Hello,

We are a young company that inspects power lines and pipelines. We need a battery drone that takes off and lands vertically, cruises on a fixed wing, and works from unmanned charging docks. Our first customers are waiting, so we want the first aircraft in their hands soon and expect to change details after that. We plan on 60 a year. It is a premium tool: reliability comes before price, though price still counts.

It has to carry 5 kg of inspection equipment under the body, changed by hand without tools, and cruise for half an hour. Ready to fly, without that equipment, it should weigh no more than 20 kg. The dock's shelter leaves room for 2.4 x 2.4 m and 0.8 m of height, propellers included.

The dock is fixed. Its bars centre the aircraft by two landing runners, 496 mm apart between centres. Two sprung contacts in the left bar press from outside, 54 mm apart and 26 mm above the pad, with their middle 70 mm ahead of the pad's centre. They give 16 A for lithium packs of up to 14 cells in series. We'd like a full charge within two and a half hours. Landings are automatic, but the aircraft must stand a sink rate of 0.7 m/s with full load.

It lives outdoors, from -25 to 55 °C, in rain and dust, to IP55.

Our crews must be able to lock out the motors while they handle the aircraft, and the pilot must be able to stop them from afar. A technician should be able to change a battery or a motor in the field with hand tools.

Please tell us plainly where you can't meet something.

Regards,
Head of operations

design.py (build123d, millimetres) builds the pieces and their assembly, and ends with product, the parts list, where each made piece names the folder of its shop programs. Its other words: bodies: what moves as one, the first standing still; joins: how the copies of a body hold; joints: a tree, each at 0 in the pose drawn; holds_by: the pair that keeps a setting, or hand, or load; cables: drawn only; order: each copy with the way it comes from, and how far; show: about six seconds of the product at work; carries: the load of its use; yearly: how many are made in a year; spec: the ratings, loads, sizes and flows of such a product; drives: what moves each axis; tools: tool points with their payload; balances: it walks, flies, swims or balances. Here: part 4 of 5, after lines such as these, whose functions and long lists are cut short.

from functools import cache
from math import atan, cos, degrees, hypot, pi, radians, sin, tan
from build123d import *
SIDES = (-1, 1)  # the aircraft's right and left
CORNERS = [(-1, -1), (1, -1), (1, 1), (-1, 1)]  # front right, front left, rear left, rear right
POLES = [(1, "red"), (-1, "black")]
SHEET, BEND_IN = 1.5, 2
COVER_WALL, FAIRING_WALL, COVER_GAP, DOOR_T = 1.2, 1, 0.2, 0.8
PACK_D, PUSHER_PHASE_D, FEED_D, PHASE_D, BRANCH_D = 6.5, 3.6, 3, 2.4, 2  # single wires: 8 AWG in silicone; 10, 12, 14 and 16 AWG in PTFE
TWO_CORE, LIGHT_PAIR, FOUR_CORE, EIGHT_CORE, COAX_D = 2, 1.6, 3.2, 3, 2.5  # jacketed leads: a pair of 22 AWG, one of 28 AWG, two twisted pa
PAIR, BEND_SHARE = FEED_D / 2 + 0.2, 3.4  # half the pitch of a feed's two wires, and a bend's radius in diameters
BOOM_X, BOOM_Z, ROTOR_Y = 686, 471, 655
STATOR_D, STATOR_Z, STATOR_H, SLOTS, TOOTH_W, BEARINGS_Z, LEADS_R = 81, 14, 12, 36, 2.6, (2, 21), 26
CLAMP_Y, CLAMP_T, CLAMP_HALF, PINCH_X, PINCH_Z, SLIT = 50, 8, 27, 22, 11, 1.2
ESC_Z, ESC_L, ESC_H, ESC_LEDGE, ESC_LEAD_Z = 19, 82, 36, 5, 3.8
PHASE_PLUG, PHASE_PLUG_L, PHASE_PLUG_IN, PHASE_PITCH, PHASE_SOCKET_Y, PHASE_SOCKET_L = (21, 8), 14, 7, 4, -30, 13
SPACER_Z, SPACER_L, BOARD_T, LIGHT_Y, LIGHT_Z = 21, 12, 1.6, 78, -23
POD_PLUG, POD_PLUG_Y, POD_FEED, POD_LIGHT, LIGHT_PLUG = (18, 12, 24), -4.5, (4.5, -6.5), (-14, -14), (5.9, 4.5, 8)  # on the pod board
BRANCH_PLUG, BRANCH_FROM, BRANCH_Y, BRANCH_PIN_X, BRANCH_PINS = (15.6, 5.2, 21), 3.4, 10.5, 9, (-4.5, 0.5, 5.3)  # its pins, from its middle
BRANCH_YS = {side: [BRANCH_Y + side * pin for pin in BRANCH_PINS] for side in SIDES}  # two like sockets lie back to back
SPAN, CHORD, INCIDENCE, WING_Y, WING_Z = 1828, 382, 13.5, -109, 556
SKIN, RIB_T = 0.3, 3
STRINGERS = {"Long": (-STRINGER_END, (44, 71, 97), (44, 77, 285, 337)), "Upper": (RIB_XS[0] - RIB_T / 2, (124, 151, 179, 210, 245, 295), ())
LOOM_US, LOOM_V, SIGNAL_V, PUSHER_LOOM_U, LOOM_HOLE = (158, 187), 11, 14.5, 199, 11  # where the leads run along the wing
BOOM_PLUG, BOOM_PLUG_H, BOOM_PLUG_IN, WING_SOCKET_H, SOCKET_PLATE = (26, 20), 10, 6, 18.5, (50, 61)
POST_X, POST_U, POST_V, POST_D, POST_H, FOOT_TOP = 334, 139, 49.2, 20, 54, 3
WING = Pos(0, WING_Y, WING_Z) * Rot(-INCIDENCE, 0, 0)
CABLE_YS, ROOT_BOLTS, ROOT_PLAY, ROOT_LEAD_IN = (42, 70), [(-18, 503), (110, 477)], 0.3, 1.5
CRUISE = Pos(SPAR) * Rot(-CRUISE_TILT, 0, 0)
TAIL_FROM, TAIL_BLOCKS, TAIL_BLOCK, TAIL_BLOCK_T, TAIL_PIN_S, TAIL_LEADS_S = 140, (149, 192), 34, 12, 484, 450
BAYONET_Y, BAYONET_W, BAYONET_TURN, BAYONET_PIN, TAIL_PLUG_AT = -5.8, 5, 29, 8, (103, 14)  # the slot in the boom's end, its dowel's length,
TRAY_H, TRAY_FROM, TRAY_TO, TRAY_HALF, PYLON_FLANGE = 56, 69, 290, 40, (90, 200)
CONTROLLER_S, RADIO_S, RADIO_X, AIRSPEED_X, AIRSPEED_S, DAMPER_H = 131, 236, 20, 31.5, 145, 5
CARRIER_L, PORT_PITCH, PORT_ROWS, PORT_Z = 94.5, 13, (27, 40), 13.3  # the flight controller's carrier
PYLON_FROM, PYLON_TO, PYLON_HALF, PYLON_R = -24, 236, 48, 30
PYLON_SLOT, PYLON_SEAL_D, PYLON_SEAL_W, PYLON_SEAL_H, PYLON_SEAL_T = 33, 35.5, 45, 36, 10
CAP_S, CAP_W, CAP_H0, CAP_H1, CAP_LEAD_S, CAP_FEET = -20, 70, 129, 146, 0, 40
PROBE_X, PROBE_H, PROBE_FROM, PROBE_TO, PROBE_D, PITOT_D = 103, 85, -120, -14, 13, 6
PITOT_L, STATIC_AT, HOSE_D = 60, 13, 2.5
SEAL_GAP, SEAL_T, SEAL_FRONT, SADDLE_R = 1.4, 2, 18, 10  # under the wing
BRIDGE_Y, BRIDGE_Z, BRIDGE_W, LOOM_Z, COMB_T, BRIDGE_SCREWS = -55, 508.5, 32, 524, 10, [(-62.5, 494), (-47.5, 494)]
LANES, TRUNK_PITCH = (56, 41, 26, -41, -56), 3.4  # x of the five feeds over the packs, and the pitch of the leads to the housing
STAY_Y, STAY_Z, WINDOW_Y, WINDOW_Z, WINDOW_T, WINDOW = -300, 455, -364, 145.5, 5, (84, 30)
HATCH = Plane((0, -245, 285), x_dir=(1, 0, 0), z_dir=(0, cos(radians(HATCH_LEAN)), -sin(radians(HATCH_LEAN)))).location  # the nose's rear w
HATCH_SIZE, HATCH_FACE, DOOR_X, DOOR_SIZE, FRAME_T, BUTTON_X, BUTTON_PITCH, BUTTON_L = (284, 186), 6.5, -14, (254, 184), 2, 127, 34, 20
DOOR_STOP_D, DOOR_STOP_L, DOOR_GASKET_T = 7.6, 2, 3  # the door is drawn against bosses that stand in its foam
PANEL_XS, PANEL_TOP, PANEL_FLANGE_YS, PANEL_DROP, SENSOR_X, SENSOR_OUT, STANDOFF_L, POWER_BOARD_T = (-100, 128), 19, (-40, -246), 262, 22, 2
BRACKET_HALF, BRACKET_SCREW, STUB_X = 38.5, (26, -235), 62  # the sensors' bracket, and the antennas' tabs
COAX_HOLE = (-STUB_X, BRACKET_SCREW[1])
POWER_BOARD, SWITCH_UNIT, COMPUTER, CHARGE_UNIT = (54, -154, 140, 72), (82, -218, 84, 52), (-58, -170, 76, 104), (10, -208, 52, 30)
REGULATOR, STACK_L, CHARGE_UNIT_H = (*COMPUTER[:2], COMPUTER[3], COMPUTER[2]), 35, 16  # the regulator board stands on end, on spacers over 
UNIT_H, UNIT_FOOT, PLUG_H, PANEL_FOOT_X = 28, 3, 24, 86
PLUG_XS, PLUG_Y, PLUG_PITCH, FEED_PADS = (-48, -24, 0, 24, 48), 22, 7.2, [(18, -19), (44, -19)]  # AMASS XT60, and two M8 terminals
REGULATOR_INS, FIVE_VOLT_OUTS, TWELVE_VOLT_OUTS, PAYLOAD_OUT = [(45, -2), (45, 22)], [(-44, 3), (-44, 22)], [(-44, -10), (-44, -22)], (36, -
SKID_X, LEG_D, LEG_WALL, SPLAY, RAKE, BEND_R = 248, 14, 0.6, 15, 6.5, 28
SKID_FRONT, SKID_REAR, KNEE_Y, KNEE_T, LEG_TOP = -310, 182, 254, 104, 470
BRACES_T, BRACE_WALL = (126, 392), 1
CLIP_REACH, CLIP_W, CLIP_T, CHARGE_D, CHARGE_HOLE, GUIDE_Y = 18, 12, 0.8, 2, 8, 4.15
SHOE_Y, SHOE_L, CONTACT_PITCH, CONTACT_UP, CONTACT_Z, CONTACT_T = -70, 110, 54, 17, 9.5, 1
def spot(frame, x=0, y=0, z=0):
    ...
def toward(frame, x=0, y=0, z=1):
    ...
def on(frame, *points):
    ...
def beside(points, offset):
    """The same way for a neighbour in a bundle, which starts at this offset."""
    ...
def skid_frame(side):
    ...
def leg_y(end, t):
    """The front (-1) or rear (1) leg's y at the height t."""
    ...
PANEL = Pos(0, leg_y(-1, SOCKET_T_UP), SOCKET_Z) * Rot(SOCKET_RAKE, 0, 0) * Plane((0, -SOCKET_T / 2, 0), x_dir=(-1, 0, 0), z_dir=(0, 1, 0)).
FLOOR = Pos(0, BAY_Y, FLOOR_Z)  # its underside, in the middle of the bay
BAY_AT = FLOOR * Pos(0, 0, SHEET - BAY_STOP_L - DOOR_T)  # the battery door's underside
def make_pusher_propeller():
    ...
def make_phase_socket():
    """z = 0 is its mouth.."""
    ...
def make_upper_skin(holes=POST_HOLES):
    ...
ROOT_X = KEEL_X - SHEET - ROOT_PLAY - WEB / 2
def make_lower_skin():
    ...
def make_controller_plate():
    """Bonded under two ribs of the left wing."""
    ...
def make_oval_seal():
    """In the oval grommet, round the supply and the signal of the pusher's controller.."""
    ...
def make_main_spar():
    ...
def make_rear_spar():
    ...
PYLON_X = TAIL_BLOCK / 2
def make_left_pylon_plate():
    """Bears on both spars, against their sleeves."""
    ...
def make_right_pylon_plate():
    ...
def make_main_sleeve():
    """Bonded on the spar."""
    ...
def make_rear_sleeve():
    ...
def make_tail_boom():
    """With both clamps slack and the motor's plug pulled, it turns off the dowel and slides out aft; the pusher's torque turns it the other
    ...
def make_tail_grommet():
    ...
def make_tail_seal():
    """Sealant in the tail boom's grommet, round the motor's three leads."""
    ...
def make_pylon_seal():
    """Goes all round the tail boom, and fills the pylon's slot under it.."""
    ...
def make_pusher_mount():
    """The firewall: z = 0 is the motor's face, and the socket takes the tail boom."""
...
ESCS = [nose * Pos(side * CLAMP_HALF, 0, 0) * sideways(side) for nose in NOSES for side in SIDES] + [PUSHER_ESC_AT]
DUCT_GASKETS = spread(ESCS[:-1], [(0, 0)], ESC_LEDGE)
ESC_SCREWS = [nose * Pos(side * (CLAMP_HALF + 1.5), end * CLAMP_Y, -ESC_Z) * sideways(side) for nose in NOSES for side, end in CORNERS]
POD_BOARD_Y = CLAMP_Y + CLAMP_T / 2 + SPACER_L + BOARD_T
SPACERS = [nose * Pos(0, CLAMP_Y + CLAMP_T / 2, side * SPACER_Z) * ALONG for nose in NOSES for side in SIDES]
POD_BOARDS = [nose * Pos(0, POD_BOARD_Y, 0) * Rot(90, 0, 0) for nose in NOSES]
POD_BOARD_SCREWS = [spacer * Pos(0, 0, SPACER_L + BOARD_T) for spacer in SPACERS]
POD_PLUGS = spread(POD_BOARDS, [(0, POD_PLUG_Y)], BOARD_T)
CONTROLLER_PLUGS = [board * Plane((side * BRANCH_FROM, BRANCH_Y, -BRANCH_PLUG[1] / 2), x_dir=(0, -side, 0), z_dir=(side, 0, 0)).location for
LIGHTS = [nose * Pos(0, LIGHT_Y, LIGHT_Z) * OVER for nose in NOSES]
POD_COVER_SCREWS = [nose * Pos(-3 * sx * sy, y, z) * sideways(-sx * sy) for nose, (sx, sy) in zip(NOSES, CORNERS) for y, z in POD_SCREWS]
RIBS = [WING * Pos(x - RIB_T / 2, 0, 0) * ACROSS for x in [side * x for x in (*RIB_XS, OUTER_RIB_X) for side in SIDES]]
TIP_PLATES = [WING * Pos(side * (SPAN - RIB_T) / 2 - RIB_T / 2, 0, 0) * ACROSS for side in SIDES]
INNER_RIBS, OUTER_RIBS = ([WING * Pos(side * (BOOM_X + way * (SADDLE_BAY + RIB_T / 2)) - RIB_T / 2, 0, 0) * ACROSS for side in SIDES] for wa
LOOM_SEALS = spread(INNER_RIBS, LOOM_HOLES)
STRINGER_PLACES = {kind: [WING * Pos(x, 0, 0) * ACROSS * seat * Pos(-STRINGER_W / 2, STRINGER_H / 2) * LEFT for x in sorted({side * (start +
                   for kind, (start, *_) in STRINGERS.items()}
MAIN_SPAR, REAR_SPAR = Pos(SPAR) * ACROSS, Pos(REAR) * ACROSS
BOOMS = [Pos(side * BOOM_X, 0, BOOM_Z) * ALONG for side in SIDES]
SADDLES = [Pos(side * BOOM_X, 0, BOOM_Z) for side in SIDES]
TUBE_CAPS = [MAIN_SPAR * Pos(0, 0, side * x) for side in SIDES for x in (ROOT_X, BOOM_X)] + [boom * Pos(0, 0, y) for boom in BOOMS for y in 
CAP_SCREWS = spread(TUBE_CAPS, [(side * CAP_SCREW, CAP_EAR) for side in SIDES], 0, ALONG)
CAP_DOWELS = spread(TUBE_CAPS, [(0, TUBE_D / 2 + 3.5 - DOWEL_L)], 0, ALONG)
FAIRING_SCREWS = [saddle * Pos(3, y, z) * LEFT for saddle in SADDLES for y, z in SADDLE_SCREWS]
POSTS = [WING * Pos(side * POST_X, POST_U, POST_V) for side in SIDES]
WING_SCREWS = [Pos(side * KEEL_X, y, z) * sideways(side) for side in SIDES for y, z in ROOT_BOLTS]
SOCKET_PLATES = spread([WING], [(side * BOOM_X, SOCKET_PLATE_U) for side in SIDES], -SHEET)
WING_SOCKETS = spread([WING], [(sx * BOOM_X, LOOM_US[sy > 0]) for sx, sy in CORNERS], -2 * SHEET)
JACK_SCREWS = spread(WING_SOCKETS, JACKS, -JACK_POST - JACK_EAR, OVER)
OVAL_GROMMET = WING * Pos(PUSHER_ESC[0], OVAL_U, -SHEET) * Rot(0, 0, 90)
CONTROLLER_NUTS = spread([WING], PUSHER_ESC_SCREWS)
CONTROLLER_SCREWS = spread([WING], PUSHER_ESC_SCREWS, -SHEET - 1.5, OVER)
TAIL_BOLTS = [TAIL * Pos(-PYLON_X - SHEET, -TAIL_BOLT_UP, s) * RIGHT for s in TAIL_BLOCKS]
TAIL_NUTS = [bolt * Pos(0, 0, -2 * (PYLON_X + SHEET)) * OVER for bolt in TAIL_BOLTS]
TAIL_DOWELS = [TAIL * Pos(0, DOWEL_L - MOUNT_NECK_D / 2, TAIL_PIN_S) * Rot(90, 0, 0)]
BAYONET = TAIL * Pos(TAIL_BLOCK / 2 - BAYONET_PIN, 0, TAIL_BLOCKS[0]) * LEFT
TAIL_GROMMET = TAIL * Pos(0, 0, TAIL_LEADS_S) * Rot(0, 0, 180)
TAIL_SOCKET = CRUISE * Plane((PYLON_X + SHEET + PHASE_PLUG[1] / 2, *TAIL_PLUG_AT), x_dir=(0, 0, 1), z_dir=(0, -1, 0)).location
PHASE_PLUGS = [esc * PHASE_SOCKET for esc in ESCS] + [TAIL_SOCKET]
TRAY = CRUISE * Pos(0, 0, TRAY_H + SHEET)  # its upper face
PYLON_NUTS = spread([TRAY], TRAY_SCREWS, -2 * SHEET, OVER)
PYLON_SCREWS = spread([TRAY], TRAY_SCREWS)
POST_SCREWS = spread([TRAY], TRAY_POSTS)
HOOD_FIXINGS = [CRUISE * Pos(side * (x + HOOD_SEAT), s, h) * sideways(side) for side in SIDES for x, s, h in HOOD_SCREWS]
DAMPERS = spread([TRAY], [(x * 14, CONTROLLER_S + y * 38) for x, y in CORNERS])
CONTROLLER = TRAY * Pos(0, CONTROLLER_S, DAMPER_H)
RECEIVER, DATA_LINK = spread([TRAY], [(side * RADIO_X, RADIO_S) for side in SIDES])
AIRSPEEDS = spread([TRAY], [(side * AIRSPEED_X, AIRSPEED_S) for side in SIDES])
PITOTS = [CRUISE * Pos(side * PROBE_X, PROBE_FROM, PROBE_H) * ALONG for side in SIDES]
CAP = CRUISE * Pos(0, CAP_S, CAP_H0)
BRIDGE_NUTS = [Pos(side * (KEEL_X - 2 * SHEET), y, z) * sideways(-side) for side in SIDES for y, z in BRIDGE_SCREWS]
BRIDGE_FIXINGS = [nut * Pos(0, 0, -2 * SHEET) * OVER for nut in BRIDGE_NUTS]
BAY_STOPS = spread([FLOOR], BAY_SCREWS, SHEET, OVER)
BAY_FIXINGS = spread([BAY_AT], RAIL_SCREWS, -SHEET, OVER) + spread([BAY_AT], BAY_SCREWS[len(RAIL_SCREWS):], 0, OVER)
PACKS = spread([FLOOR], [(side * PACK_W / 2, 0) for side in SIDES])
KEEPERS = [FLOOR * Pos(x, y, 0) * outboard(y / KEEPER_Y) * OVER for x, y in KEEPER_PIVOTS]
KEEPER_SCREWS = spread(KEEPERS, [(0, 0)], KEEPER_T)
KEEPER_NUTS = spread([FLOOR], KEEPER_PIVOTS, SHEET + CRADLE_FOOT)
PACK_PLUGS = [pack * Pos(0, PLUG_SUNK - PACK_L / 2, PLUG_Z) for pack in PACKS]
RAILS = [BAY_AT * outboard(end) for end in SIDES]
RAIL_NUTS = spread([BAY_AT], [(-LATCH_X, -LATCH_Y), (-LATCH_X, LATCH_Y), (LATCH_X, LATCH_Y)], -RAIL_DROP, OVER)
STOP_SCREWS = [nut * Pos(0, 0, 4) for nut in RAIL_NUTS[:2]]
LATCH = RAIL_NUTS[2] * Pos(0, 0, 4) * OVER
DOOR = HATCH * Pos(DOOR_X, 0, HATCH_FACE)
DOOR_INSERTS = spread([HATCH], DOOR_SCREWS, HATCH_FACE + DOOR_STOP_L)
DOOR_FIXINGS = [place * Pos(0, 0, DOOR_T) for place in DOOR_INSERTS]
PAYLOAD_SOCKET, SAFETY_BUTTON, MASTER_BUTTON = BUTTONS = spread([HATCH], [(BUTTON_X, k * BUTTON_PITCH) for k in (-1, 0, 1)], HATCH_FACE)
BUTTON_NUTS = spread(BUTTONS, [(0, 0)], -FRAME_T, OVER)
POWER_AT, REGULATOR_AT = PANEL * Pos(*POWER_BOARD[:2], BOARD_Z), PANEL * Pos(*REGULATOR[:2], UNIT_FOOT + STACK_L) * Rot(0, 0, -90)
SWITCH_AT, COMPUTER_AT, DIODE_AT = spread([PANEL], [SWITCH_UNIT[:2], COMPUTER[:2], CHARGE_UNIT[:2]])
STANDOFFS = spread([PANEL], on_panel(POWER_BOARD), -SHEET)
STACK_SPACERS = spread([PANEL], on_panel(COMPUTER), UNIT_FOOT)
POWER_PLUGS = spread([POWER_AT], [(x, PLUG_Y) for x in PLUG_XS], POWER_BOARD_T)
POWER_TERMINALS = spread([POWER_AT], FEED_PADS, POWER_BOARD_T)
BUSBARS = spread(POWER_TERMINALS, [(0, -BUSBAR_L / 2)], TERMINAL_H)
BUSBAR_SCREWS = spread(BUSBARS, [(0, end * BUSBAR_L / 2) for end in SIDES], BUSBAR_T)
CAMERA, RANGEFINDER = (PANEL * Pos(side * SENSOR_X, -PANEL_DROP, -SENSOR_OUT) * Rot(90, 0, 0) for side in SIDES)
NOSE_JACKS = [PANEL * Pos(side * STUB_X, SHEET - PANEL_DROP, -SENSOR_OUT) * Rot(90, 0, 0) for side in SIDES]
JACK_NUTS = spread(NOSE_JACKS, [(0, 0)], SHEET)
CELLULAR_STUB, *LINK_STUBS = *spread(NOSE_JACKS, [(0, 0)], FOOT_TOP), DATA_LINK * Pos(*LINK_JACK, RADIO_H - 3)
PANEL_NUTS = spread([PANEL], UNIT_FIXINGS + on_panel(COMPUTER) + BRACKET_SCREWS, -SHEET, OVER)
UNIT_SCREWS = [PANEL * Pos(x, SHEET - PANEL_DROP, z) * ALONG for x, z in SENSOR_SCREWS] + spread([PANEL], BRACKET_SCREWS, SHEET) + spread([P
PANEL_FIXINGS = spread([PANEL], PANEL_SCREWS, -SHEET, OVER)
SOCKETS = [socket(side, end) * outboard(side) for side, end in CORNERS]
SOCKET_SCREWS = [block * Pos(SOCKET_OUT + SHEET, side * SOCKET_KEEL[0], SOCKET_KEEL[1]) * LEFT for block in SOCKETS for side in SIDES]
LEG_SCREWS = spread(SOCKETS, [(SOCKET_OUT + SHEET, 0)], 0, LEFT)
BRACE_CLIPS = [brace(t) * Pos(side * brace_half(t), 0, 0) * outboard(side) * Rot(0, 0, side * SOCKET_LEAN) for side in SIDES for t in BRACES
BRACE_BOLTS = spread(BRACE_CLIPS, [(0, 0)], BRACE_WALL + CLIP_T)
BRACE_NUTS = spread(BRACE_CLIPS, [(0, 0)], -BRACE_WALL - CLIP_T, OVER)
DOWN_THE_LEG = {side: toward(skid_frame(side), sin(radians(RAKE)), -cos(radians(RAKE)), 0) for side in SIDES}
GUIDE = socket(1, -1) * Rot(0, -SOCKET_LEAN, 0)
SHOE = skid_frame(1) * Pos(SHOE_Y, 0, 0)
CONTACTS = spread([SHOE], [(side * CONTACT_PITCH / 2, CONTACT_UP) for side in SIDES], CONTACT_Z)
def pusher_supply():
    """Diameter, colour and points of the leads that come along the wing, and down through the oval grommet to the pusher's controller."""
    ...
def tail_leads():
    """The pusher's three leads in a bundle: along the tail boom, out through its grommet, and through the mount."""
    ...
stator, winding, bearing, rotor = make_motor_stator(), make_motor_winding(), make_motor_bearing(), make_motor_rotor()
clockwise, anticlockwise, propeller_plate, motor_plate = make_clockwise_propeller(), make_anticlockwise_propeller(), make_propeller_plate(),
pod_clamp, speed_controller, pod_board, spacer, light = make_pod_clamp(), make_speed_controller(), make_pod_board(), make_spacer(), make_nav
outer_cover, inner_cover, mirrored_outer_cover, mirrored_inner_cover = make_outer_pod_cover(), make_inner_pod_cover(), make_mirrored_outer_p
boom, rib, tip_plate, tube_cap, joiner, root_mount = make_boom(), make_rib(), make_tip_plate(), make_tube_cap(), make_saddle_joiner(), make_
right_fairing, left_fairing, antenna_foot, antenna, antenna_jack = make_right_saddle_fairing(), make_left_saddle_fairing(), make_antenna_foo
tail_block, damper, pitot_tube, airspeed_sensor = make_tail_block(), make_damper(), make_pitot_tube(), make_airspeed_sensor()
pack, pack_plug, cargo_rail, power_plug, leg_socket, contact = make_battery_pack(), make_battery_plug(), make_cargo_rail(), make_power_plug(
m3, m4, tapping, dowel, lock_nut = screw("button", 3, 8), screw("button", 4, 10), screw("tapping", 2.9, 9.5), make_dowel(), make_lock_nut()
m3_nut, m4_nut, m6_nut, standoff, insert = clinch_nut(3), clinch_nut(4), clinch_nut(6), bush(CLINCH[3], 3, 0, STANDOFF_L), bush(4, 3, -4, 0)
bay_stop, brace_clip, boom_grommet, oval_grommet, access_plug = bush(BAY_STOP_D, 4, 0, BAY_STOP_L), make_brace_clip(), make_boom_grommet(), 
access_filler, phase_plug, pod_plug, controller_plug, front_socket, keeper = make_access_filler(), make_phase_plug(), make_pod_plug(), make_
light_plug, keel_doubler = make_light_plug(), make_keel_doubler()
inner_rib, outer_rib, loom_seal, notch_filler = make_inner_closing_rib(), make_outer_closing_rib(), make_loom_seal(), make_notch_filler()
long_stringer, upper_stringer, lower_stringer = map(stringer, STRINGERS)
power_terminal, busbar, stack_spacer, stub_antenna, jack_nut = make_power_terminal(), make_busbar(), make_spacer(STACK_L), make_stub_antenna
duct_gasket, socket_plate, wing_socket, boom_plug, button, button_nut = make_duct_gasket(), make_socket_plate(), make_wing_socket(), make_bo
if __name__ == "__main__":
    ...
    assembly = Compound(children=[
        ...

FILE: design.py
        Pos(0, BRIDGE_Y, BRIDGE_Z) * OVER * make_battery_pad(),  # Battery pad-1
        Pos(0, BRIDGE_Y + COMB_T / 2, LOOM_Z) * Rot(90, 0, 0) * make_cable_comb(),  # Cable comb-1
        Pos() * make_left_shell(),  # Left shell-1
        Pos() * make_right_shell(),  # Right shell-1
        Pos() * make_left_stay(),  # Left stay-1
        Pos() * make_right_stay(),  # Right stay-1
        Pos() * make_left_panel_foot(),  # Left panel foot-1
        Pos() * make_right_panel_foot(),  # Right panel foot-1
        Pos() * make_seam_tape(),  # Seam tape-1
        Pos() * make_chin_tape(),  # Chin tape-1
        Pos() * make_throat_tape(),  # Throat tape-1
        Pos() * make_belly_tape(),  # Belly tape-1
        *[on_flank(side, y, z) * access_plug for side in SIDES for y, z in ROOT_BOLTS],  # Access plug
        *[in_flank(side, y, z) * access_filler for side in SIDES for y, z in LEG_ACCESS],  # Access filler
        Pos() * make_deck_end(),  # Deck end-1
        make_seat_rim(),  # Seat rim-1
        Pos() * make_bay_rim(),  # Bay rim-1
        Pos(0, WINDOW_Y, WINDOW_Z) * make_window(),  # Window-1
        Pos(0, WINDOW_Y, WINDOW_Z) * make_window_bead(),  # Window bead-1
        HATCH * make_door_frame(),  # Door frame-1
        DOOR * make_door_gasket(),  # Door gasket-1
        DOOR * Pos(0, 0, DOOR_STOP_L) * make_nose_door(),  # Nose door-1
        SAFETY_BUTTON * button,  # Safety button-1
        MASTER_BUTTON * button,  # Master button-1
        PAYLOAD_SOCKET * make_payload_socket(),  # Payload socket-1
        *[place * button_nut for place in BUTTON_NUTS],  # Button nut
        BAY_AT * make_battery_door(),  # Battery door-1
        BAY_AT * Pos(0, 0, DOOR_T) * make_battery_gasket(),  # Battery gasket-1
        FLOOR * Pos(0, 0, SHEET) * make_battery_cradle(),  # Battery cradle-1
        FLOOR * Pos(0, 0, SHEET) * make_battery_liner(),  # Battery liner-1
        *[place * keeper for place in KEEPERS],  # Pack keeper
        *[place * pack for place in PACKS],  # Battery pack
        *[place * pack_plug for place in PACK_PLUGS],  # Battery plug
        *[place * cargo_rail for place in RAILS],  # Cargo rail
        LATCH * make_latch_body(),  # Latch body-1
        LATCH * make_latch_pin(),  # Latch pin-1
        PANEL * make_equipment_panel(),  # Equipment panel-1
        POWER_AT * make_power_board(),  # Power board-1
        REGULATOR_AT * make_regulator_board(),  # Regulator board-1
        *[place * power_plug for place in POWER_PLUGS],  # Power plug
        *[place * power_terminal for place in POWER_TERMINALS],  # Power terminal
        *[place * busbar for place in BUSBARS],  # Busbar
        SWITCH_AT * make_power_switch(),  # Power switch-1
        SWITCH_AT * make_switch_terminals(),  # Switch terminals-1
        DIODE_AT * make_charge_diode(),  # Charge diode-1
        COMPUTER_AT * make_computer(),  # Computer-1
        *[place * stack_spacer for place in STACK_SPACERS],  # Stack spacer
        PANEL * make_sensor_bracket(),  # Sensor bracket-1
        CAMERA * make_landing_camera(),  # Landing camera-1
        RANGEFINDER * make_rangefinder(),  # Rangefinder-1
        *[place * front_socket for place in SOCKETS[:2]],  # Front socket
        *[place * leg_socket for place in SOCKETS[2:]],  # Leg socket
        skid_frame(-1) * make_right_skid(),  # Right skid-1
        skid_frame(1) * make_left_skid(),  # Left skid-1
        SHOE * LEFT * Rot(0, 0, 180) * make_skid_grommet(),  # Skid grommet-1
        GUIDE * make_wire_guide(),  # Wire guide-1
        *[place * brace_clip for place in BRACE_CLIPS],  # Brace clip
        Pos() * make_left_front_bead(),  # Left front bead-1
        Pos() * make_right_front_bead(),  # Right front bead-1
        Pos() * make_left_rear_bead(),  # Left rear bead-1
        Pos() * make_right_rear_bead(),  # Right rear bead-1
        brace(BRACES_T[0]) * make_lower_brace(),  # Lower brace-1
        brace(BRACES_T[1]) * make_upper_brace(),  # Upper brace-1
        SHOE * make_charging_shoe(),  # Charging shoe-1
        *[place * contact for place in CONTACTS],  # Charging contact
        WING * make_lower_skin(),  # Lower skin-1
        WING * make_upper_skin(),  # Upper skin-1
        WING * Pos(0, 0, -SEAL_T) * make_wing_seal(),  # Wing seal-1
        *[place * rib for place in RIBS],  # Rib
        *[place * tip_plate for place in TIP_PLATES],  # Tip plate
        *[place * inner_rib for place in INNER_RIBS],  # Inner closing rib
        *[place * outer_rib for place in OUTER_RIBS],  # Outer closing rib
        *[place * loom_seal for place in LOOM_SEALS],  # Loom seal
        *[WING * Pos(side * BOOM_X, 0, 0) * notch_filler for side in SIDES],  # Notch filler
        *[place * long_stringer for place in STRINGER_PLACES["Long"]],  # Long stringer
        *[place * upper_stringer for place in STRINGER_PLACES["Upper"]],  # Upper stringer
        *[place * lower_stringer for place in STRINGER_PLACES["Lower"]],  # Lower stringer
        MAIN_SPAR * make_main_spar(),  # Main spar-1
        REAR_SPAR * make_rear_spar(),  # Rear spar-1
        MAIN_SPAR * make_main_sleeve(),  # Main sleeve-1
        REAR_SPAR * make_rear_sleeve(),  # Rear sleeve-1
        WING * Pos(0, 0, -SHEET) * make_controller_plate(),  # Controller plate-1
        OVAL_GROMMET * oval_grommet,  # Oval grommet-1
        OVAL_GROMMET * make_oval_seal(),  # Oval seal-1
        *[place * socket_plate for place in SOCKET_PLATES],  # Socket plate
        *[place * wing_socket for place in WING_SOCKETS],  # Wing socket
        *[place * boom_plug for place in WING_SOCKETS],  # Boom plug
        *[Pos(side * ROOT_X, 0, 0) * root_mount for side in SIDES],  # Root mount
        *[Pos(side * BOOM_X, 0, 0) * joiner for side in SIDES],  # Saddle joiner
        *[place * tube_cap for place in TUBE_CAPS],  # Tube cap
        *[place * right_fairing for place in SADDLES],  # Right saddle fairing
        *[place * left_fairing for place in SADDLES],  # Left saddle fairing
        *[place * antenna_foot for place in POSTS],  # Antenna foot
        *[place * antenna_jack for place in spread(POSTS, [(0, 0)], -SKIN - 0.12) + NOSE_JACKS],  # Antenna jack
        *[place * jack_nut for place in JACK_NUTS],  # Jack nut
        PANEL * Pos(*COAX_HOLE) * make_panel_grommet(),  # Panel grommet-1
        *[place * stub_antenna for place in LINK_STUBS],  # Link antenna
        CELLULAR_STUB * stub_antenna,  # Cellular antenna-1
        *[place * Pos(0, 0, FOOT_TOP) * antenna for place in POSTS],  # Antenna
        *[place * boom for place in BOOMS],  # Boom
        *[boom * Pos(0, 0, y) * boom_grommet for boom in BOOMS for y in CABLE_YS],  # Boom grommet
        *[place * pod_clamp for place in POD_CLAMPS],  # Pod clamp
        *[place * motor_plate for place in MOTOR_PLATES],  # Motor plate
        *[place * speed_controller for place in ESCS],  # Speed controller
        *[place * duct_gasket for place in DUCT_GASKETS],  # Duct gasket
        *[place * spacer for place in SPACERS],  # Spacer
        *[place * pod_board for place in POD_BOARDS],  # Pod board
        *[place * pod_plug for place in POD_PLUGS],  # Pod plug
        *[place * controller_plug for place in CONTROLLER_PLUGS],  # Controller plug
        *[board * Pos(*POD_LIGHT) * Rot(180, 0, 0) * light_plug for board in POD_BOARDS],  # Light plug
        *[place * phase_plug for place in PHASE_PLUGS],  # Phase plug
        *[place * light for place in LIGHTS],  # Navigation light
        *[place * outer_cover for place in NOSES[::2]],  # Outer pod cover
        *[place * inner_cover for place in NOSES[::2]],  # Inner pod cover
        *[place * mirrored_outer_cover for place in NOSES[1::2]],  # Mirrored outer pod cover
        *[place * mirrored_inner_cover for place in NOSES[1::2]],  # Mirrored inner pod cover
        *[place * stator for place in STATORS[:-1]],  # Lift stator
        *[place * winding for place in STATORS[:-1]],  # Lift winding
        *[place * bearing for place in BEARINGS[:-2]],  # Lift bearing
        *[place * rotor for place in ROTORS[:-1]],  # Lift rotor
        *[PROPELLERS[k] * clockwise for k in BY_HAND[-1]],  # Clockwise propeller
        *[PROPELLERS[k] * anticlockwise for k in BY_HAND[1]],  # Anticlockwise propeller
        *[place * propeller_plate for place in PROP_PLATES],  # Propeller plate
        CRUISE * make_left_pylon_plate(),  # Left pylon plate-1
        CRUISE * make_right_pylon_plate(),  # Right pylon plate-1
        TAIL * make_tail_boom(),  # Tail boom-1
        TAIL_GROMMET * make_tail_grommet(),  # Tail grommet-1
        TAIL_GROMMET * make_tail_seal(),  # Tail seal-1
        TAIL_SOCKET * make_phase_socket(),  # Tail socket-1
        BAYONET * make_dowel(BAYONET_PIN),  # Bayonet pin-1
        *[TAIL * Pos(0, 0, s) * tail_block for s in TAIL_BLOCKS],  # Tail block
        STATORS[-1] * make_pusher_mount(),  # Pusher mount-1
        STATORS[-1] * stator,  # Pusher stator-1
        STATORS[-1] * winding,  # Pusher winding-1
        *[place * bearing for place in BEARINGS[-2:]],  # Pusher bearing
        ROTORS[-1] * rotor,  # Pusher rotor-1
        PROPELLERS[-1] * make_pusher_propeller(),  # Pusher propeller-1
        CRUISE * make_housing_nose(),  # Housing nose-1
        CRUISE * make_housing_base(),  # Housing base-1
        CRUISE * make_housing_cover(),  # Housing cover-1
        CRUISE * make_cover_seal(),  # Cover seal-1
        TAIL * Pos(0, 0, PYLON_TO + 1 - PYLON_SEAL_T) * make_pylon_seal(),  # Pylon seal-1
        CAP * make_antenna_cap(),  # Antenna cap-1
        CAP * make_compass(),  # Compass-1
        *[place * pitot_tube for place in PITOTS],  # Pitot tube
        TRAY * Pos(0, 0, -SHEET) * make_avionics_tray(),  # Avionics tray-1
        *[place * damper for place in DAMPERS],  # Damper
        CONTROLLER * make_flight_controller(),  # Flight controller-1
        RECEIVER * make_radio(),  # RTK receiver-1
        DATA_LINK * make_data_link(),  # Data link-1
        *[place * airspeed_sensor for place in AIRSPEEDS],  # Airspeed sensor
        *[place * screw("sunk", 3, 16) for place in PROP_SCREWS],  # Propeller screw, thread lock

        *[place * m4 for place in MOTOR_SCREWS],  # Motor screw, thread lock
        *[place * screw("button", 4, 12) for place in MOUNT_SCREWS],  # Mount screw, thread lock
        *[place * screw("sunk", 4, 10) for place in SEAT_SCREWS],  # Seat screw, thread lock
        *[place * screw("cap", 4, 20) for place in PINCH_SCREWS],  # Pinch screw, thread lock
        *[place * screw("cap", 4, 20) for place in CAP_SCREWS],  # Cap screw, thread lock
        *[place * m3 for place in ESC_SCREWS + POD_BOARD_SCREWS],  # Pod screw, thread lock
        *[place * screw("button", 3, 6) for place in PYLON_SCREWS],  # Pylon screw, thread lock
        *[place * screw("button", 3, 6) for place in CONTROLLER_SCREWS],  # Controller screw, thread lock
        *[place * m3 for place in UNIT_SCREWS],  # Panel screw, thread lock
        *[place * m3 for place in JACK_SCREWS],  # Plug screw, thread lock
        *[place * screw("button", 8, 10) for place in BUSBAR_SCREWS],  # Busbar screw, thread lock
        *[place * screw("sunk", 4, 16) for place in KEEPER_SCREWS],  # Keeper screw
        *[place * m4 for place in SOCKET_SCREWS + BRIDGE_FIXINGS + PANEL_FIXINGS],  # Frame screw, thread lock
        *[place * screw("cap", 4, 40) for place in LEG_SCREWS],  # Leg screw, thread lock
        *[place * screw("button", 6, 12) for place in WING_SCREWS],  # Wing screw, thread lock
        *[place * screw("button", 6, 10) for place in STOP_SCREWS],  # Stop screw, thread lock
        *[place * screw("button", 4, 8) for place in BAY_FIXINGS],  # Bay screw, thread lock
        *[place * screw("button", 3, 6) for place in DOOR_FIXINGS],  # Door screw, thread lock
        *[place * tapping for place in POD_COVER_SCREWS + FAIRING_SCREWS],  # Cover screw
        *[place * tapping for place in POST_SCREWS + HOOD_FIXINGS],  # Housing screw
        *[place * screw("cap", 4, 10) for place in BRACE_BOLTS],  # Brace bolt
        *[place * screw("cap", 4, 45) for place in TAIL_BOLTS],  # Tail bolt
        *[place * lock_nut for place in BRACE_NUTS + TAIL_NUTS + KEEPER_NUTS],  # Lock nut
        *[place * dowel for place in CAP_DOWELS + POD_DOWELS + TAIL_DOWELS],  # Dowel
        *[place * m3_nut for place in PYLON_NUTS],  # Pylon nut
        *[place * m3_nut for place in PANEL_NUTS],  # Panel nut
        *[place * m4_nut for place in BRIDGE_NUTS],  # Frame nut
        *[place * m3_nut for place in CONTROLLER_NUTS],  # Controller nut
        *[place * m6_nut for place in RAIL_NUTS],  # Rail nut
        *[place * standoff for place in STANDOFFS],  # Standoff
        *[place * bay_stop for place in BAY_STOPS],  # Bay standoff
        *[place * insert for place in DOOR_INSERTS],  # Door insert
    ])


# ---------------------------------------------------------------- Cables

def figures(vector):
    return [round(v, 5) + 0 for v in vector]


def span(first, count):
    return range(first, first + count)


def cable(d, colour, *points, most=None):
    """Straight runs between the points; each corner is bent to a radius of BEND_SHARE diameters, or of most, and tighter where its runs are short."""
    runs = [Vector(b) - Vector(a) for a, b in zip(points, points[1:])]
    ways = [run.normalized() for run in runs]
    bends = [0, *[tan(radians(a.get_angle(b)) / 2) for a, b in zip(ways, ways[1:])], 0]
    room = [0.98 * run.length / (a + b + 1e-9) for run, a, b in zip(runs, bends, bends[1:])]
    through = [(Vector(points[0]), ways[0])]
    for k, point in enumerate(points[1:-1], 1):
        radius = min(room[k - 1], room[k], most or BEND_SHARE * d)
        inward, back = (ways[k] - ways[k - 1]), max(radius * bends[k], 0.2)
        through.append((Vector(point) - ways[k - 1] * back, ways[k - 1]))
        if bends[k] > 0.3:
            through.append((Vector(point) + inward.normalized() * radius * (hypot(1, bends[k]) - 1), (ways[k] + ways[k - 1]).normalized()))
        through.append((Vector(point) + ways[k] * back, ways[k]))
    return {"d": d, "finish": f"{colour} rubber", "through": [["airframe", figures(at), figures(way)] for at, way in [*through, (Vector(points[-1]), ways[-1])]]}


SOCKET_H_ON_BOARD, UNIT_FACE = 9, UNIT_H - 3
WAVE, WAVE_PITCH, WAVES = 9, 42, 14  # a pod's harness lies in waves, which give it 50 of slack


def over_the_packs(x):
    """From the nose, between the bridge and the wing, to behind the main spar."""
    return [Vector(x, y, z) for y, z in ((-255, 445), (-180, LOOM_Z), (-28, LOOM_Z), (8, 513))]


def out_of(frame, x, y, z, length):
    """A lead's end, and its first straight run."""
    return on(frame, (x, y, z), (x, y, z + length))


def from_board(outlet, length):
    return out_of(REGULATOR_AT, *outlet, BOARD_T + SOCKET_H_ON_BOARD, length)


def from_computer(x, end, length):
    """Out of its upper (1) or lower (-1) wall."""
    return on(COMPUTER_AT, *[(x, end * (COMPUTER[3] / 2 + run), 12) for run in (0, length)])


def into(frame, x, y, length, z=UNIT_FACE):
    return out_of(frame, x, y, z, length)[::-1]


def feed(plug, pole, u):
    """One pole from its plug on the power board, up into the wing at u."""
    x = LANES[plug] - pole * PAIR
    return [*out_of(POWER_AT, PLUG_XS[plug] + pole * PLUG_PITCH / 2, PLUG_Y, POWER_BOARD_T + PLUG_H, 32), *over_the_packs(x), spot(WING, x, 140, -8), spot(WING, x, u, LOOM_V)]


def signal(x, z, drop, u):
    """From the flight controller's front end, down beside the pylon plates, into the wing at u."""
    return [*on(CONTROLLER, (x, -CARRIER_L / 2, z), (drop[0], drop[1] - CONTROLLER_S, z)), spot(WING, drop[0], u, SIGNAL_V)]


def pod_cables(k):
    (sx, sy), board, nose = CORNERS[k], POD_BOARDS[k], NOSES[k]
    plug, u, end = 2 - sx * (2 if sy < 0 else 1), LOOM_US[sy > 0], sx * (BOOM_X - BOOM_PLUG[0] / 2)
    cables = [cable(FEED_D, colour, *feed(plug, pole, u + sx * pole * PAIR), spot(WING, end, u + sx * pole * PAIR, LOOM_V)) for pole, colour in POLES]
    cables.append(cable(FOUR_CORE, "grey", *signal(sx * (14.5 + 2.5 * sy), 5, (sx * 23, 54.5 + 7.5 * sy), u), spot(WING, end, u, SIGNAL_V)))
    mouth, waves = CABLE_YS[sy > 0], [(0, 0), (0, 30), *[(WAVE * (-1) ** n, 20 + n * WAVE_PITCH) for n in span(1, WAVES - (sy > 0))]]
    way = [Vector(sx * BOOM_X, mouth, spot(WING_SOCKETS[k], z=-BOOM_PLUG_H).Z - 0.4), *[(sx * BOOM_X + x, mouth + sy * y, BOOM_Z - 1) for x, y in waves]]
    into_plug = lambda x, y: into(POD_PLUGS[k], x, y, 20, POD_PLUG[2])
    cables += [cable(FEED_D, colour, *beside(way, (sy * pole * PAIR, -sy * 1.1, 0)), *into_plug(pole * POD_FEED[0], -2)) for pole, colour in POLES]
    cables.append(cable(FOUR_CORE, "grey", *beside(way, (0, sy * 2.1, 0)), *into_plug(0, 3.5)))
    for n, side in enumerate(SIDES):
        lane, y = side * (CLAMP_HALF + ESC_LEAD_Z), POD_BOARD_Y + BRANCH_PLUG[1] / 2
        for d, colour, z in zip((BRANCH_D, BRANCH_D, TWO_CORE), ("red", "black", "grey"), BRANCH_YS[side]):
            cables.append(cable(d, colour, *on(nose, (lane, ESC_L / 2, z), (lane, y, z), (side * (BRANCH_FROM + BRANCH_PLUG[2]), y, z))))
        up = side * sx * sy  # the outboard controller drives the upper motor; the lower motor's leads pass under the boom
        for lead in (-1, 0, 1):
            seat = lambda x, y, z: spot(STATORS[2 * k + (up < 0)], sx * up * x, sy * y, z)
            start, turn = lead * (PHASE_D + 0.2), (36 if up > 0 else 20) + lead * (PHASE_D + 0.2)
            x, drop = (LEADS_R, lead * (PHASE_D + 0.1) - 10.2) if up > 0 else (start - 20, -8)
            loop = [seat(LEADS_R, start, 0), seat(LEADS_R, start, drop), *[seat(x, start, drop)] * (up < 0), seat(x, turn, drop)]
            cables.append(cable(PHASE_D, "black", *loop, *into(PHASE_PLUGS[2 * k + n], side * up * lead * PHASE_PITCH, 0, turn - PHASE_SOCKET_Y - PHASE_PLUG_L, PHASE_PLUG_L)))
    (x, z), plug_top = POD_LIGHT, POD_BOARD_Y + LIGHT_PLUG[2]
    return [*cables, cable(LIGHT_PAIR, "white", *on(nose, (0, LIGHT_Y, LIGHT_Z + 4), (0, LIGHT_Y, z + 0.5), (x, plug_top + 7, z), (x, plug_top, z)))]


def pusher_cables():
    starts = [*[feed(2, pole, PUSHER_LOOM_U + pole * PAIR) for pole, _ in POLES], signal(17, 10, (27.5, 60), PUSHER_LOOM_U)]
    cables = [cable(d, colour, *start, *points[1:]) for start, (d, colour, points) in zip(starts, pusher_supply())]
    for lead, bundle in zip((-1, 0, 1), tail_leads()):  # the phases: along the wing to the socket on the pylon; from the motor's plug through the pylon plate into the tail boom
        k, x = lead * PHASE_PITCH, PYLON_X + SHEET + PHASE_PLUG[1] / 2
        rise = on(PHASE_PLUGS[-2], (k, 0, PHASE_PLUG_L), (k, 0, PHASE_PLUG_L + 5), (k, 14.6 + 0.7 * k, PHASE_PLUG_L + 19.6 + 0.7 * k))
        cables.append(cable(PUSHER_PHASE_D, "black", *rise, (x + PHASE_PITCH - k, rise[-1].Y, rise[-1].Z), *into(TAIL_SOCKET, k, 0, -14 - k / 2, -PHASE_SOCKET_L)))
        cables.append(cable(PUSHER_PHASE_D, "black", *out_of(TAIL_SOCKET, k, 0, PHASE_PLUG_L, 16), spot(TAIL_SOCKET, k, x, PHASE_PLUG_L + 16), *bundle))
    return cables


def housing_cables():
    top = TRAY_H + SHEET + DAMPER_H + PORT_Z
    port = lambda column, row, lift: into(CONTROLLER, column * PORT_PITCH, row, lift, PORT_Z)
    trunk = lambda place, h: [*over_the_packs(place * TRUNK_PITCH), *on(CRUISE, *[(place * TRUNK_PITCH, 42, z) for z in (-38, h)])]
    to_link = lambda place, x, s: [*trunk(place, 42), *on(CRUISE, (place * TRUNK_PITCH, 195, 42), (x, s, 42), (x, s, TRAY_H + SHEET))]
    (near, far), (five_a, five_b) = PORT_ROWS, FIVE_VOLT_OUTS
    cables = [cable(TWO_CORE, "red", *from_board(five_a, 16), *trunk(2, top + 14), *port(0, -far, 14)),
              cable(TWO_CORE, "red", *from_board(five_b, 12), *trunk(3, top + 14), *port(1, -far, 14)),
              cable(TWO_CORE, "red", *from_board(TWELVE_VOLT_OUTS[0], 20), *to_link(1, RADIO_X + 4, RADIO_S - 18)),
              cable(EIGHT_CORE, "blue", *from_computer(8, 1, 24), *to_link(0, RADIO_X, RADIO_S - 10)),
              cable(COAX_D, "black", *out_of(NOSE_JACKS[1], 0, 0, -8, -160), *to_link(-1, RADIO_X - 6, RADIO_S - 14)),
              cable(FOUR_CORE, "grey", *from_computer(20, 1, 24), *trunk(-2, top + 24), *port(-1, -near, 24)),
              cable(FOUR_CORE, "grey", *out_of(SWITCH_AT, 38, 12, UNIT_FACE, 30), *trunk(-3, top + 14), *port(-1, -far, 14)),
              cable(FOUR_CORE, "grey", *on(DATA_LINK, (12, -35, 12), (12, -50, 12), (12, -52, 42)), *port(1, near, 24)),
              cable(FOUR_CORE, "grey", *on(CRUISE, (0, CAP_LEAD_S, CAP_H0), (0, CAP_LEAD_S, 112)), *port(0, -near, 32)),
              cable(FOUR_CORE, "grey", *on(RECEIVER, (8, -35, 12), (8, -50, 12), (12, -52, 40)), *port(0, near, 22))]
    for side, sensor_at in zip(SIDES, AIRSPEEDS):
        cables.append(cable(FOUR_CORE, "grey", *on(sensor_at, (0, 6, 12), (0, 6, 34)), *port(side, far, 16)))
        for k in (-1.3, 1.3):  # total and static pressure
            x, s = side * (PROBE_X + k), PROBE_TO - 15.5 + k
            cables.append(cable(HOSE_D, "white", *on(CRUISE, (x, PROBE_FROM + PITOT_L, PROBE_H), (x, s, PROBE_H), (side * (46 + k), s, PROBE_H), (side * (AIRSPEED_X + 2 + k), 80, 66)),
                                *on(sensor_at, (side * (2 + k), -40, 7), (side * (2 + k), -15, 7))))
        jack, x, below = on(WING, (side * POST_X, POST_U, POST_V - SKIN - 8), (side * POST_X, POST_U, 27), (side * 290, 172, 18)), 2 * side - 30, 2 * side - RADIO_X - 5
        cables.append(cable(COAX_D, "black", *jack, spot(WING, x, 172, 18), *on(CRUISE, (x, 92, 42), (below, RADIO_S - 14, 42), (below, RADIO_S - 14, TRAY_H + SHEET))))
    return cables


def nose_cables():
    cables = []
    for side, plug in zip(SIDES, PACK_PLUGS):  # in a loop, which gives way when the plug is pulled
        way = lambda x, reach=215, drop=70: on(plug, (x, -24, 0), (x, -52, 0), (x + side * 25, -130, 22), (x + side * 25, -reach, 22), (x + side * 25, -reach, -drop))
        cables += [cable(PACK_D, colour, *way(-pole * 8), *into(SWITCH_AT, -side * 18 + pole * 8, -22, 30)) for pole, colour in POLES]
        cables.append(cable(FOUR_CORE, "grey", *way(0, 224, 64), *into(SWITCH_AT, 38, -4 - side * 5, 26)))
    for pole, colour in POLES:
        pair, runner = pole * (CHARGE_D / 2 + 0.05), lambda y, t: spot(skid_frame(1), y, t, pole * (CHARGE_D / 2 + 0.05))
        shoe = on(SHOE, *[(x, y, z) for x, y, z in ((pole * CONTACT_PITCH / 2, CONTACT_UP, CONTACT_Z), (pole * CONTACT_PITCH / 2, CONTACT_UP, pair), (0, CONTACT_UP, pair), (0, 0, pair))])
        guide, down = on(GUIDE, *[(0, pole * GUIDE_Y, z) for z in (-40, 42)]), on(PANEL, (-14 + pair, 36 + pair, 34), (-14 + pair, -170, 44))
        cables.append(cable(CHARGE_D, colour, *shoe, runner(SKID_FRONT, 0), runner(leg_y(-1, 200), 200), *guide, *down, *into(DIODE_AT, pole * 3 - 8, 11, 30, CHARGE_UNIT_H - 3), most=BEND_R))
        cables.append(cable(CHARGE_D, colour, *out_of(DIODE_AT, 8 - pole * 3, 11, CHARGE_UNIT_H - 3, 26 + pair), *into(SWITCH_AT, pole * 2 - 27, 22, 14 + pair)))
    cables += [cable(TWO_CORE, "red", *from_board(inlet, lift), *into(SWITCH_AT, -38, y, 24)) for inlet, lift, y in zip(REGULATOR_INS, (16, 12), (4, 12))]
    cables += [cable(TWO_CORE, "yellow", *out_of(button, 0, 0, -BUTTON_L, -12), *into(SWITCH_AT, -38, y, 44)) for button, y in ((SAFETY_BUTTON, -4), (MASTER_BUTTON, -12))]
    cables += [cable(TWO_CORE, "red", *from_board(TWELVE_VOLT_OUTS[1], 10), spot(REGULATOR_AT, -70, -22, 20), *from_computer(-22, 1, 18)[::-1]),
               cable(TWO_CORE, "red", *from_board(PAYLOAD_OUT, 16), *into(PAYLOAD_SOCKET, -2, 0, -14, -BUTTON_L)),
               cable(EIGHT_CORE, "blue", *from_computer(-8, 1, 30), *into(PAYLOAD_SOCKET, 2, 0, -20, -BUTTON_L)),
               cable(COAX_D, "black", *from_computer(-STUB_X - COMPUTER[0], -1, 13), spot(PANEL, *COAX_HOLE, -SENSOR_OUT), spot(NOSE_JACKS[0], z=-8))]
    for side in SIDES:
        cables.append(cable(FOUR_CORE, "black", *on(PANEL, *[(side * SENSOR_X, -PANEL_DROP - 9, z) for z in (13 - SENSOR_OUT, 12)]), *from_computer(16 + side * 6, -1, 20)[::-1]))
    return cables


# Rails
#   Pack rail, 44.4 V, 1421 Wh: two packs in parallel, each on 8 AWG to the power switch, with up to 133 A for seconds. The master button turns all the switch's outlets off.
#   Charge line, 16 A in 16 AWG: the skid's contacts, the charge diode with its fuse, the switch's charge inlet. The packs warm themselves below 10 C, and take no charge outside 0 to 45 C.
#   Motor rail, 44.4 V, about 100 A in hover at 29 kg, with full load, and 8 x 29 + 34 = 266 A for seconds: the switch's 300 A outlet, two busbars to the power board, which has a fuse for each of its five plugs.
#     The safety button opens it, and so does the pilot's stop command, from afar, through the flight controller.
#   Auxiliary rails A and B, 44.4 V, 3 A each: the switch's two fused outlets, to the regulator board.
#   5 V A from rail A and 5 V B from rail B, 2 A each: the flight controller's two power inlets, and nothing else. 12 V, 3 A, from rail A: computer and data link.
# Loads
#   Lift motors: a controller each, which holds its draw to 29 A (1300 W); the propeller then takes 3.5 N m at 2800 rpm, with 37 A in the three phase leads.
#     The motor plugs into its controller, and that into the pod board, behind a 40 A fuse. The board has 12 AWG from an XT60 plug, through the screwed plug in the saddle, to its own latched plug.
#   Pusher motor: its controller under the left wing, 25 A in cruise and held to 34 A, with 60 A in the phases; 12 AWG from the middle plug; phase leads of 10 AWG through the wing, a plug in the pylon, and the tail boom.
#   Every controller has its own opto-isolated PWM pair from the flight controller, which carries no supply and shares no ground with the motor rail.
#   No motor has a brake, an encoder or a fan. Navigation lights: the motor rail, through resistors on the pod board.
#   Compass, both airspeed sensors and the RTK receiver: a four-core lead each (5 V, ground, CAN high and low) from the flight controller's ports, on its first bus. RTK antennas: coaxial leads through the ribs.
#   Each pack sends cell voltages and temperature to the power switch, which sends them and the current to the flight controller's second bus.
#   Computer: a serial lead to the flight controller. Camera and rangefinder: its USB ports. Its modem: a coaxial lead to an antenna in the chin.
#   Data link: Ethernet from the computer, and a serial lead that takes the pilot's commands and stop straight to the flight controller; one antenna on its case, above the wing, and one in the chin, below it.
#   Payload socket, for a gimbal on the rails: 44.4 V 1 A from rail A through its own fuse, and Ethernet from the computer.
CABLES = [*nose_cables(), *[c for k in range(len(CORNERS)) for c in pod_cables(k)], *pusher_cables(), *housing_cables()]


# ---------------------------------------------------------------- The product

def copies(name, *numbers):
    return [f"{name}-{n}" for n in numbers]


def put(names, way, travel):
    return {"put": [names] if isinstance(names, str) else names, "from": figures(way), "travel": travel}


def set_in(name, places, numbers=None, travel=30, sense=1):
    """Copies go in along their own axes: one step for each direction."""
    ways = {}
    for n in numbers or span(1, len(places)):
        ways.setdefault(tuple(figures(toward(places[n - 1], z=sense))), []).append(f"{name}-{n}")
    return [put(names, way, travel) for way, names in ways.items()]


def led_in(name, *moves):
    """A copy that goes in through an opening: its straight moves, from its place outward."""
    return {"put": [name], "path": [figures(move) for move in moves]}


def laid(*names):
    """Resin and sealant go on wet."""
    return {"put": list(names), "in_place": "poured"}


def unit(name, steps, way, travel):
    """What is built aside first, and then put in as one."""
    return [{"group": name, "steps": steps}, put("@" + name, way, travel)]


def first(name):
    return {"put": [name]}


def motor(k):
    kind, n = ("Lift", k + 1) if k < len(LIFTS) else ("Pusher", 1)
    return [f"{kind} stator-{n}", f"{kind} winding-{n}", *copies(f"{kind} bearing", 2 * n - 1, 2 * n), f"{kind} rotor-{n}"]


def propeller_of(k):
    return "Pusher propeller-1" if k == len(LIFTS) else f"{'Clockwise' if HANDS[k] < 0 else 'Anticlockwise'} propeller-{BY_HAND[HANDS[k]].index(k) + 1}"


def covers_of(k):
    return [f"{'Mirrored ' * (k % 2)}{half} pod cover-{k // 2 + 1}".capitalize() for half in ("outer", "inner")]


UP, DOWN, FORE, AFT = Vector(0, 0, 1), Vector(0, 0, -1), Vector(0, -1, 0), Vector(0, 1, 0)
PORT, SKYWARD = Vector(1, 0, 0), toward(CRUISE)
FRAME_SCREWS, DOWELS = SOCKET_SCREWS + BRIDGE_FIXINGS + PANEL_FIXINGS, CAP_DOWELS + POD_DOWELS + TAIL_DOWELS
LOCKED = ", thread lock"
BEADS = [f"{side} {end} bead" for side in ("Left", "Right") for end in ("front", "rear")]
TAPES = [f"{name} tape-1" for name in ("Seam", "Chin", "Throat", "Belly")]
CLOSING_RIBS = copies("Inner closing rib", 1, 2) + copies("Outer closing rib", 1, 2)
LOCK_NUTS = BRACE_NUTS + TAIL_NUTS + KEEPER_NUTS


def equipment_steps():
    """All through the open door of the closed nose."""
    out, screws = toward(PANEL), "Panel screw" + LOCKED
    sensors = [first("Sensor bracket-1"), put(["Landing camera-1", "Rangefinder-1"], toward(CAMERA), 40), *set_in(screws, UNIT_SCREWS, span(1, 4), 45)]
    board = [first("Power board-1"), *set_in("Power terminal", POWER_TERMINALS), *set_in("Power plug", POWER_PLUGS)]
    moves = [spot(PANEL, 0, y, z) - PANEL.position for y, z in ((11, 3), (0, 40), (50, 25), (0, 160))]
    return [{"group": "sensors", "steps": sensors}, led_in("@sensors", *moves), put(["Power switch-1", "Switch terminals-1"], out, 220), put(["Computer-1", "Charge diode-1"], out, 220), *unit("power board", board, out, 220),
            *set_in("Stack spacer", STACK_SPACERS, travel=220), put("Regulator board-1", out, 220), *set_in(screws, UNIT_SCREWS, span(5, len(UNIT_SCREWS) - 4), 220),
            *set_in("Busbar", BUSBARS, travel=220), *set_in("Busbar screw" + LOCKED, BUSBAR_SCREWS, travel=220)]


def fuselage_steps():
    bridge = [first("Bridge-1"), *set_in("Frame nut", BRIDGE_NUTS, travel=10), put("Battery pad-1", DOWN, 30), put("Cable comb-1", UP, 30)]
    panel = [first("Equipment panel-1"), *set_in("Standoff", STANDOFFS, sense=-1), *set_in("Panel nut", PANEL_NUTS), put(copies("Antenna jack", 3, 4), -toward(CAMERA), 20), *set_in("Jack nut", JACK_NUTS),
             put(["Cellular antenna-1", "Link antenna-1"], toward(CAMERA), 30), put("Panel grommet-1", toward(PANEL), 20)]
    cradle = [first("Battery cradle-1"), put("Battery liner-1", UP, 30), *set_in("Lock nut", LOCK_NUTS, span(7, len(KEEPERS)), 40)]
    frame = [first("Door frame-1"), *set_in("Door insert", DOOR_INSERTS), put(["Door gasket-1", "Safety button-1", "Master button-1", "Payload socket-1"], toward(HATCH), 30), *set_in("Button nut", BUTTON_NUTS)]
    clips = lambda side, n: [put(f"Brace clip-{n + k}", -DOWN_THE_LEG[side], LEG_TOP + 20 - t) for k, t in enumerate(BRACES_T)]
    left_skid = [first("Left skid-1"), *clips(1, 3), put("Skid grommet-1", toward(SHOE, 0, 1, 0), 20), put("Wire guide-1", -DOWN_THE_LEG[1], 40), put("Charging shoe-1", toward(SHOE, 0, 1, 0), 30),
                 *set_in("Charging contact", CONTACTS)]
    return [first("Chassis-1"), *set_in("Bay standoff", BAY_STOPS, sense=-1), put("Keel doubler-1", -PORT, 30), put("Keel doubler-2", PORT, 30), *unit("cradle", cradle, UP, 100), *unit("bridge", bridge, UP, 60), put(copies("Front socket", 1, 2) + copies("Leg socket", 1, 2), UP, 60),
            *unit("panel", panel, toward(PANEL, z=-1), 90), *set_in("Frame screw" + LOCKED, FRAME_SCREWS), put("Left stay-1", PORT, 30), put("Right stay-1", -PORT, 30),
            put(["Left panel foot-1", "Right panel foot-1"], toward(PANEL, z=-1), 40),
            *unit("left half", [first("Left shell-1"), laid(*TAPES)], PORT, 220), put("Seat rim-1", -PORT, 150), put("Right shell-1", -PORT, 220), put("Bay rim-1", DOWN, 30), put("Deck end-1", AFT, 40),
            put("Window-1", DOWN, 20), laid("Window bead-1"), *unit("door frame", frame, FRAME_WAY, 60), *equipment_steps(),
            *unit("right skid", [first("Right skid-1"), *clips(-1, 1)], DOWN_THE_LEG[-1], 330), *unit("left skid", left_skid, DOWN_THE_LEG[1], 330), *set_in("Leg screw" + LOCKED, LEG_SCREWS, travel=80),
            put(["Lower brace-1", "Upper brace-1"], toward(brace(0), 0, -1, 0), 30), *set_in("Brace bolt", BRACE_BOLTS), *set_in("Lock nut", BRACE_NUTS), laid(*[f"{name}-1" for name in BEADS], *copies("Access filler", 1, 2, 3, 4))]


def cap_steps(caps):
    """Caps with their dowels, then their screws."""
    return [*[step for n in caps for step in unit(f"cap {n}", [first(f"Tube cap-{n}"), *set_in("Dowel", DOWELS, [n])], toward(CAP_DOWELS[n - 1]), 50)],
            *set_in("Cap screw" + LOCKED, CAP_SCREWS, span(2 * caps[0] - 1, 2 * len(caps)))]


def stringers_on(upper):
    """Name and place of each stringer of the upper or the lower skin."""
    return [(f"{kind} stringer-{n + 1}", place) for kind, (_, above, below) in STRINGERS.items() for n, place in enumerate(STRINGER_PLACES[kind]) if (n % len(above + below) >= len(below)) == upper]


def controller_steps(n):
    """A speed controller takes its motor's plug before it goes on."""
    return unit(f"controller {n}", [first(f"Speed controller-{n}"), *set_in("Phase plug", PHASE_PLUGS, [n], 100)], toward(ESCS[n - 1]), 40)


def wing_steps():
    above, behind = toward(WING), toward(WING, 0, 1, 0.5)
    pylon = [first("Right pylon plate-1"), put(["Main sleeve-1", "Rear sleeve-1"], PORT, 20), put("Left pylon plate-1", PORT, 20), *set_in("Pylon nut", PYLON_NUTS, travel=10), put("Tail socket-1", PORT, 30)]
    skin = [first("Upper skin-1"), put(copies("Antenna jack", 1, 2), -above, 20), put(copies("Antenna foot", 1, 2), above, 20), put(copies("Antenna", 1, 2), above, 20)]
    sockets = [step for n, side in enumerate(SIDES, 1)
               for step in unit(f"sockets {n}", [first(f"Socket plate-{n}"), put([f"Wing socket-{k + 1}" for k in range(4) if CORNERS[k][0] == side], -above, 30)], -above, 60)]
    controller = [*unit("controller plate", [first("Controller plate-1"), *set_in("Controller nut", CONTROLLER_NUTS)], -above, 30), put("Oval grommet-1", -above, 20),
                  *controller_steps(len(ESCS)), *set_in("Controller screw" + LOCKED, CONTROLLER_SCREWS)]
    lower = [put([name for name, place in stringers_on(False) if (place.position.X < -1) == (side < 0)], side * PORT, SPAN) for side in SIDES]  # threaded through the ribs' notches
    upper = [put(name, toward(place, 0, -1, 0), 30) for name, place in stringers_on(True)]
    return [first("Lower skin-1"), put(copies("Rib", *span(1, len(RIBS))), behind, 120), *lower, put(CLOSING_RIBS, behind, 120), put(copies("Notch filler", 1, 2), above, 40),
            put(copies("Root mount", 1, 2) + copies("Saddle joiner", 1, 2), -above, 60), *unit("pylon", pylon, above, 90), put(["Main spar-1", "Rear spar-1"], PORT, SPAN), *cap_steps(span(1, 4)), *sockets, *controller,
            put(copies("Tip plate", 1, 2), behind, 120), *upper, laid("Oval seal-1", *copies("Loom seal", 1, 2, 3, 4)),
            *unit("upper skin", skin, above, 130), put("Wing seal-1", -above, 70)]

def pod_steps(k):
    (sx, sy), nose = CORNERS[k], toward(NOSES[k], 0, 1, 0)
    steps = [put(f"Pod clamp-{2 * k + 1}", nose, 130), put(f"Pod clamp-{2 * k + 2}", nose, 30), *set_in("Dowel", DOWELS, [len(CAP_DOWELS) + k + 1]), *set_in("Pinch screw" + LOCKED, PINCH_SCREWS, span(2 * k + 1, 2))]
    for m in span(2 * k, 2):
        on_plate = [first(f"Motor plate-{m + 1}"), put(motor(m), toward(STATORS[m]), 30), *set_in("Motor screw" + LOCKED, MOTOR_SCREWS, span(4 * m + 1, 4))]
        steps += unit(f"{ROTOR_NAMES[m]} motor", on_plate, toward(STATORS[m]), 40)
    pod_screws, (outer, inner) = ESC_SCREWS + POD_BOARD_SCREWS, covers_of(k)
    board = [first(f"Pod board-{k + 1}"), put(f"Pod plug-{k + 1}", -nose, 20), put([*copies("Controller plug", 2 * k + 1, 2 * k + 2), f"Light plug-{k + 1}"], nose, 20)]
    return [*steps, *set_in("Seat screw" + LOCKED, SEAT_SCREWS, span(8 * k + 1, 8), 45), *controller_steps(2 * k + 1), *controller_steps(2 * k + 2), *set_in("Duct gasket", DUCT_GASKETS, span(2 * k + 1, 2)),
            *set_in("Spacer", SPACERS, span(2 * k + 1, 2)), *unit(f"pod board {k + 1}", board, nose, 40),
            *set_in("Pod screw" + LOCKED, pod_screws, [*span(4 * k + 1, 4), *span(len(ESC_SCREWS) + 2 * k + 1, 2)]), put(outer, sx * PORT, 60), put(f"Navigation light-{k + 1}", -sx * PORT, 45), put(inner, -sx * PORT, 60),
            *set_in("Cover screw", POD_COVER_SCREWS, span(3 * k + 1, 3), 45)]


def boom_steps():
    """Each boom is plugged in while it is held just under its saddle; the leads slide back into it as it is raised."""
    steps = [step for n, side in enumerate(SIDES, 1) for step in unit(f"boom {n}", [first(f"Boom-{n}"), put(copies("Boom grommet", 2 * n - 1, 2 * n), UP, 20), *[s for k in range(4) if CORNERS[k][0] == side for s in pod_steps(k)]], DOWN, 120)]
    plugs = [put(copies("Boom plug", 1, 2, 3, 4), -toward(WING), 20), *set_in("Plug screw" + LOCKED, JACK_SCREWS, travel=70)]
    return [*plugs, *steps, *cap_steps(span(5, 4)), put(copies("Right saddle fairing", 1, 2), -PORT, 70), put(copies("Left saddle fairing", 1, 2), PORT, 70),
            *set_in("Cover screw", POD_COVER_SCREWS + FAIRING_SCREWS, span(len(POD_COVER_SCREWS) + 1, len(FAIRING_SCREWS)), 45)]
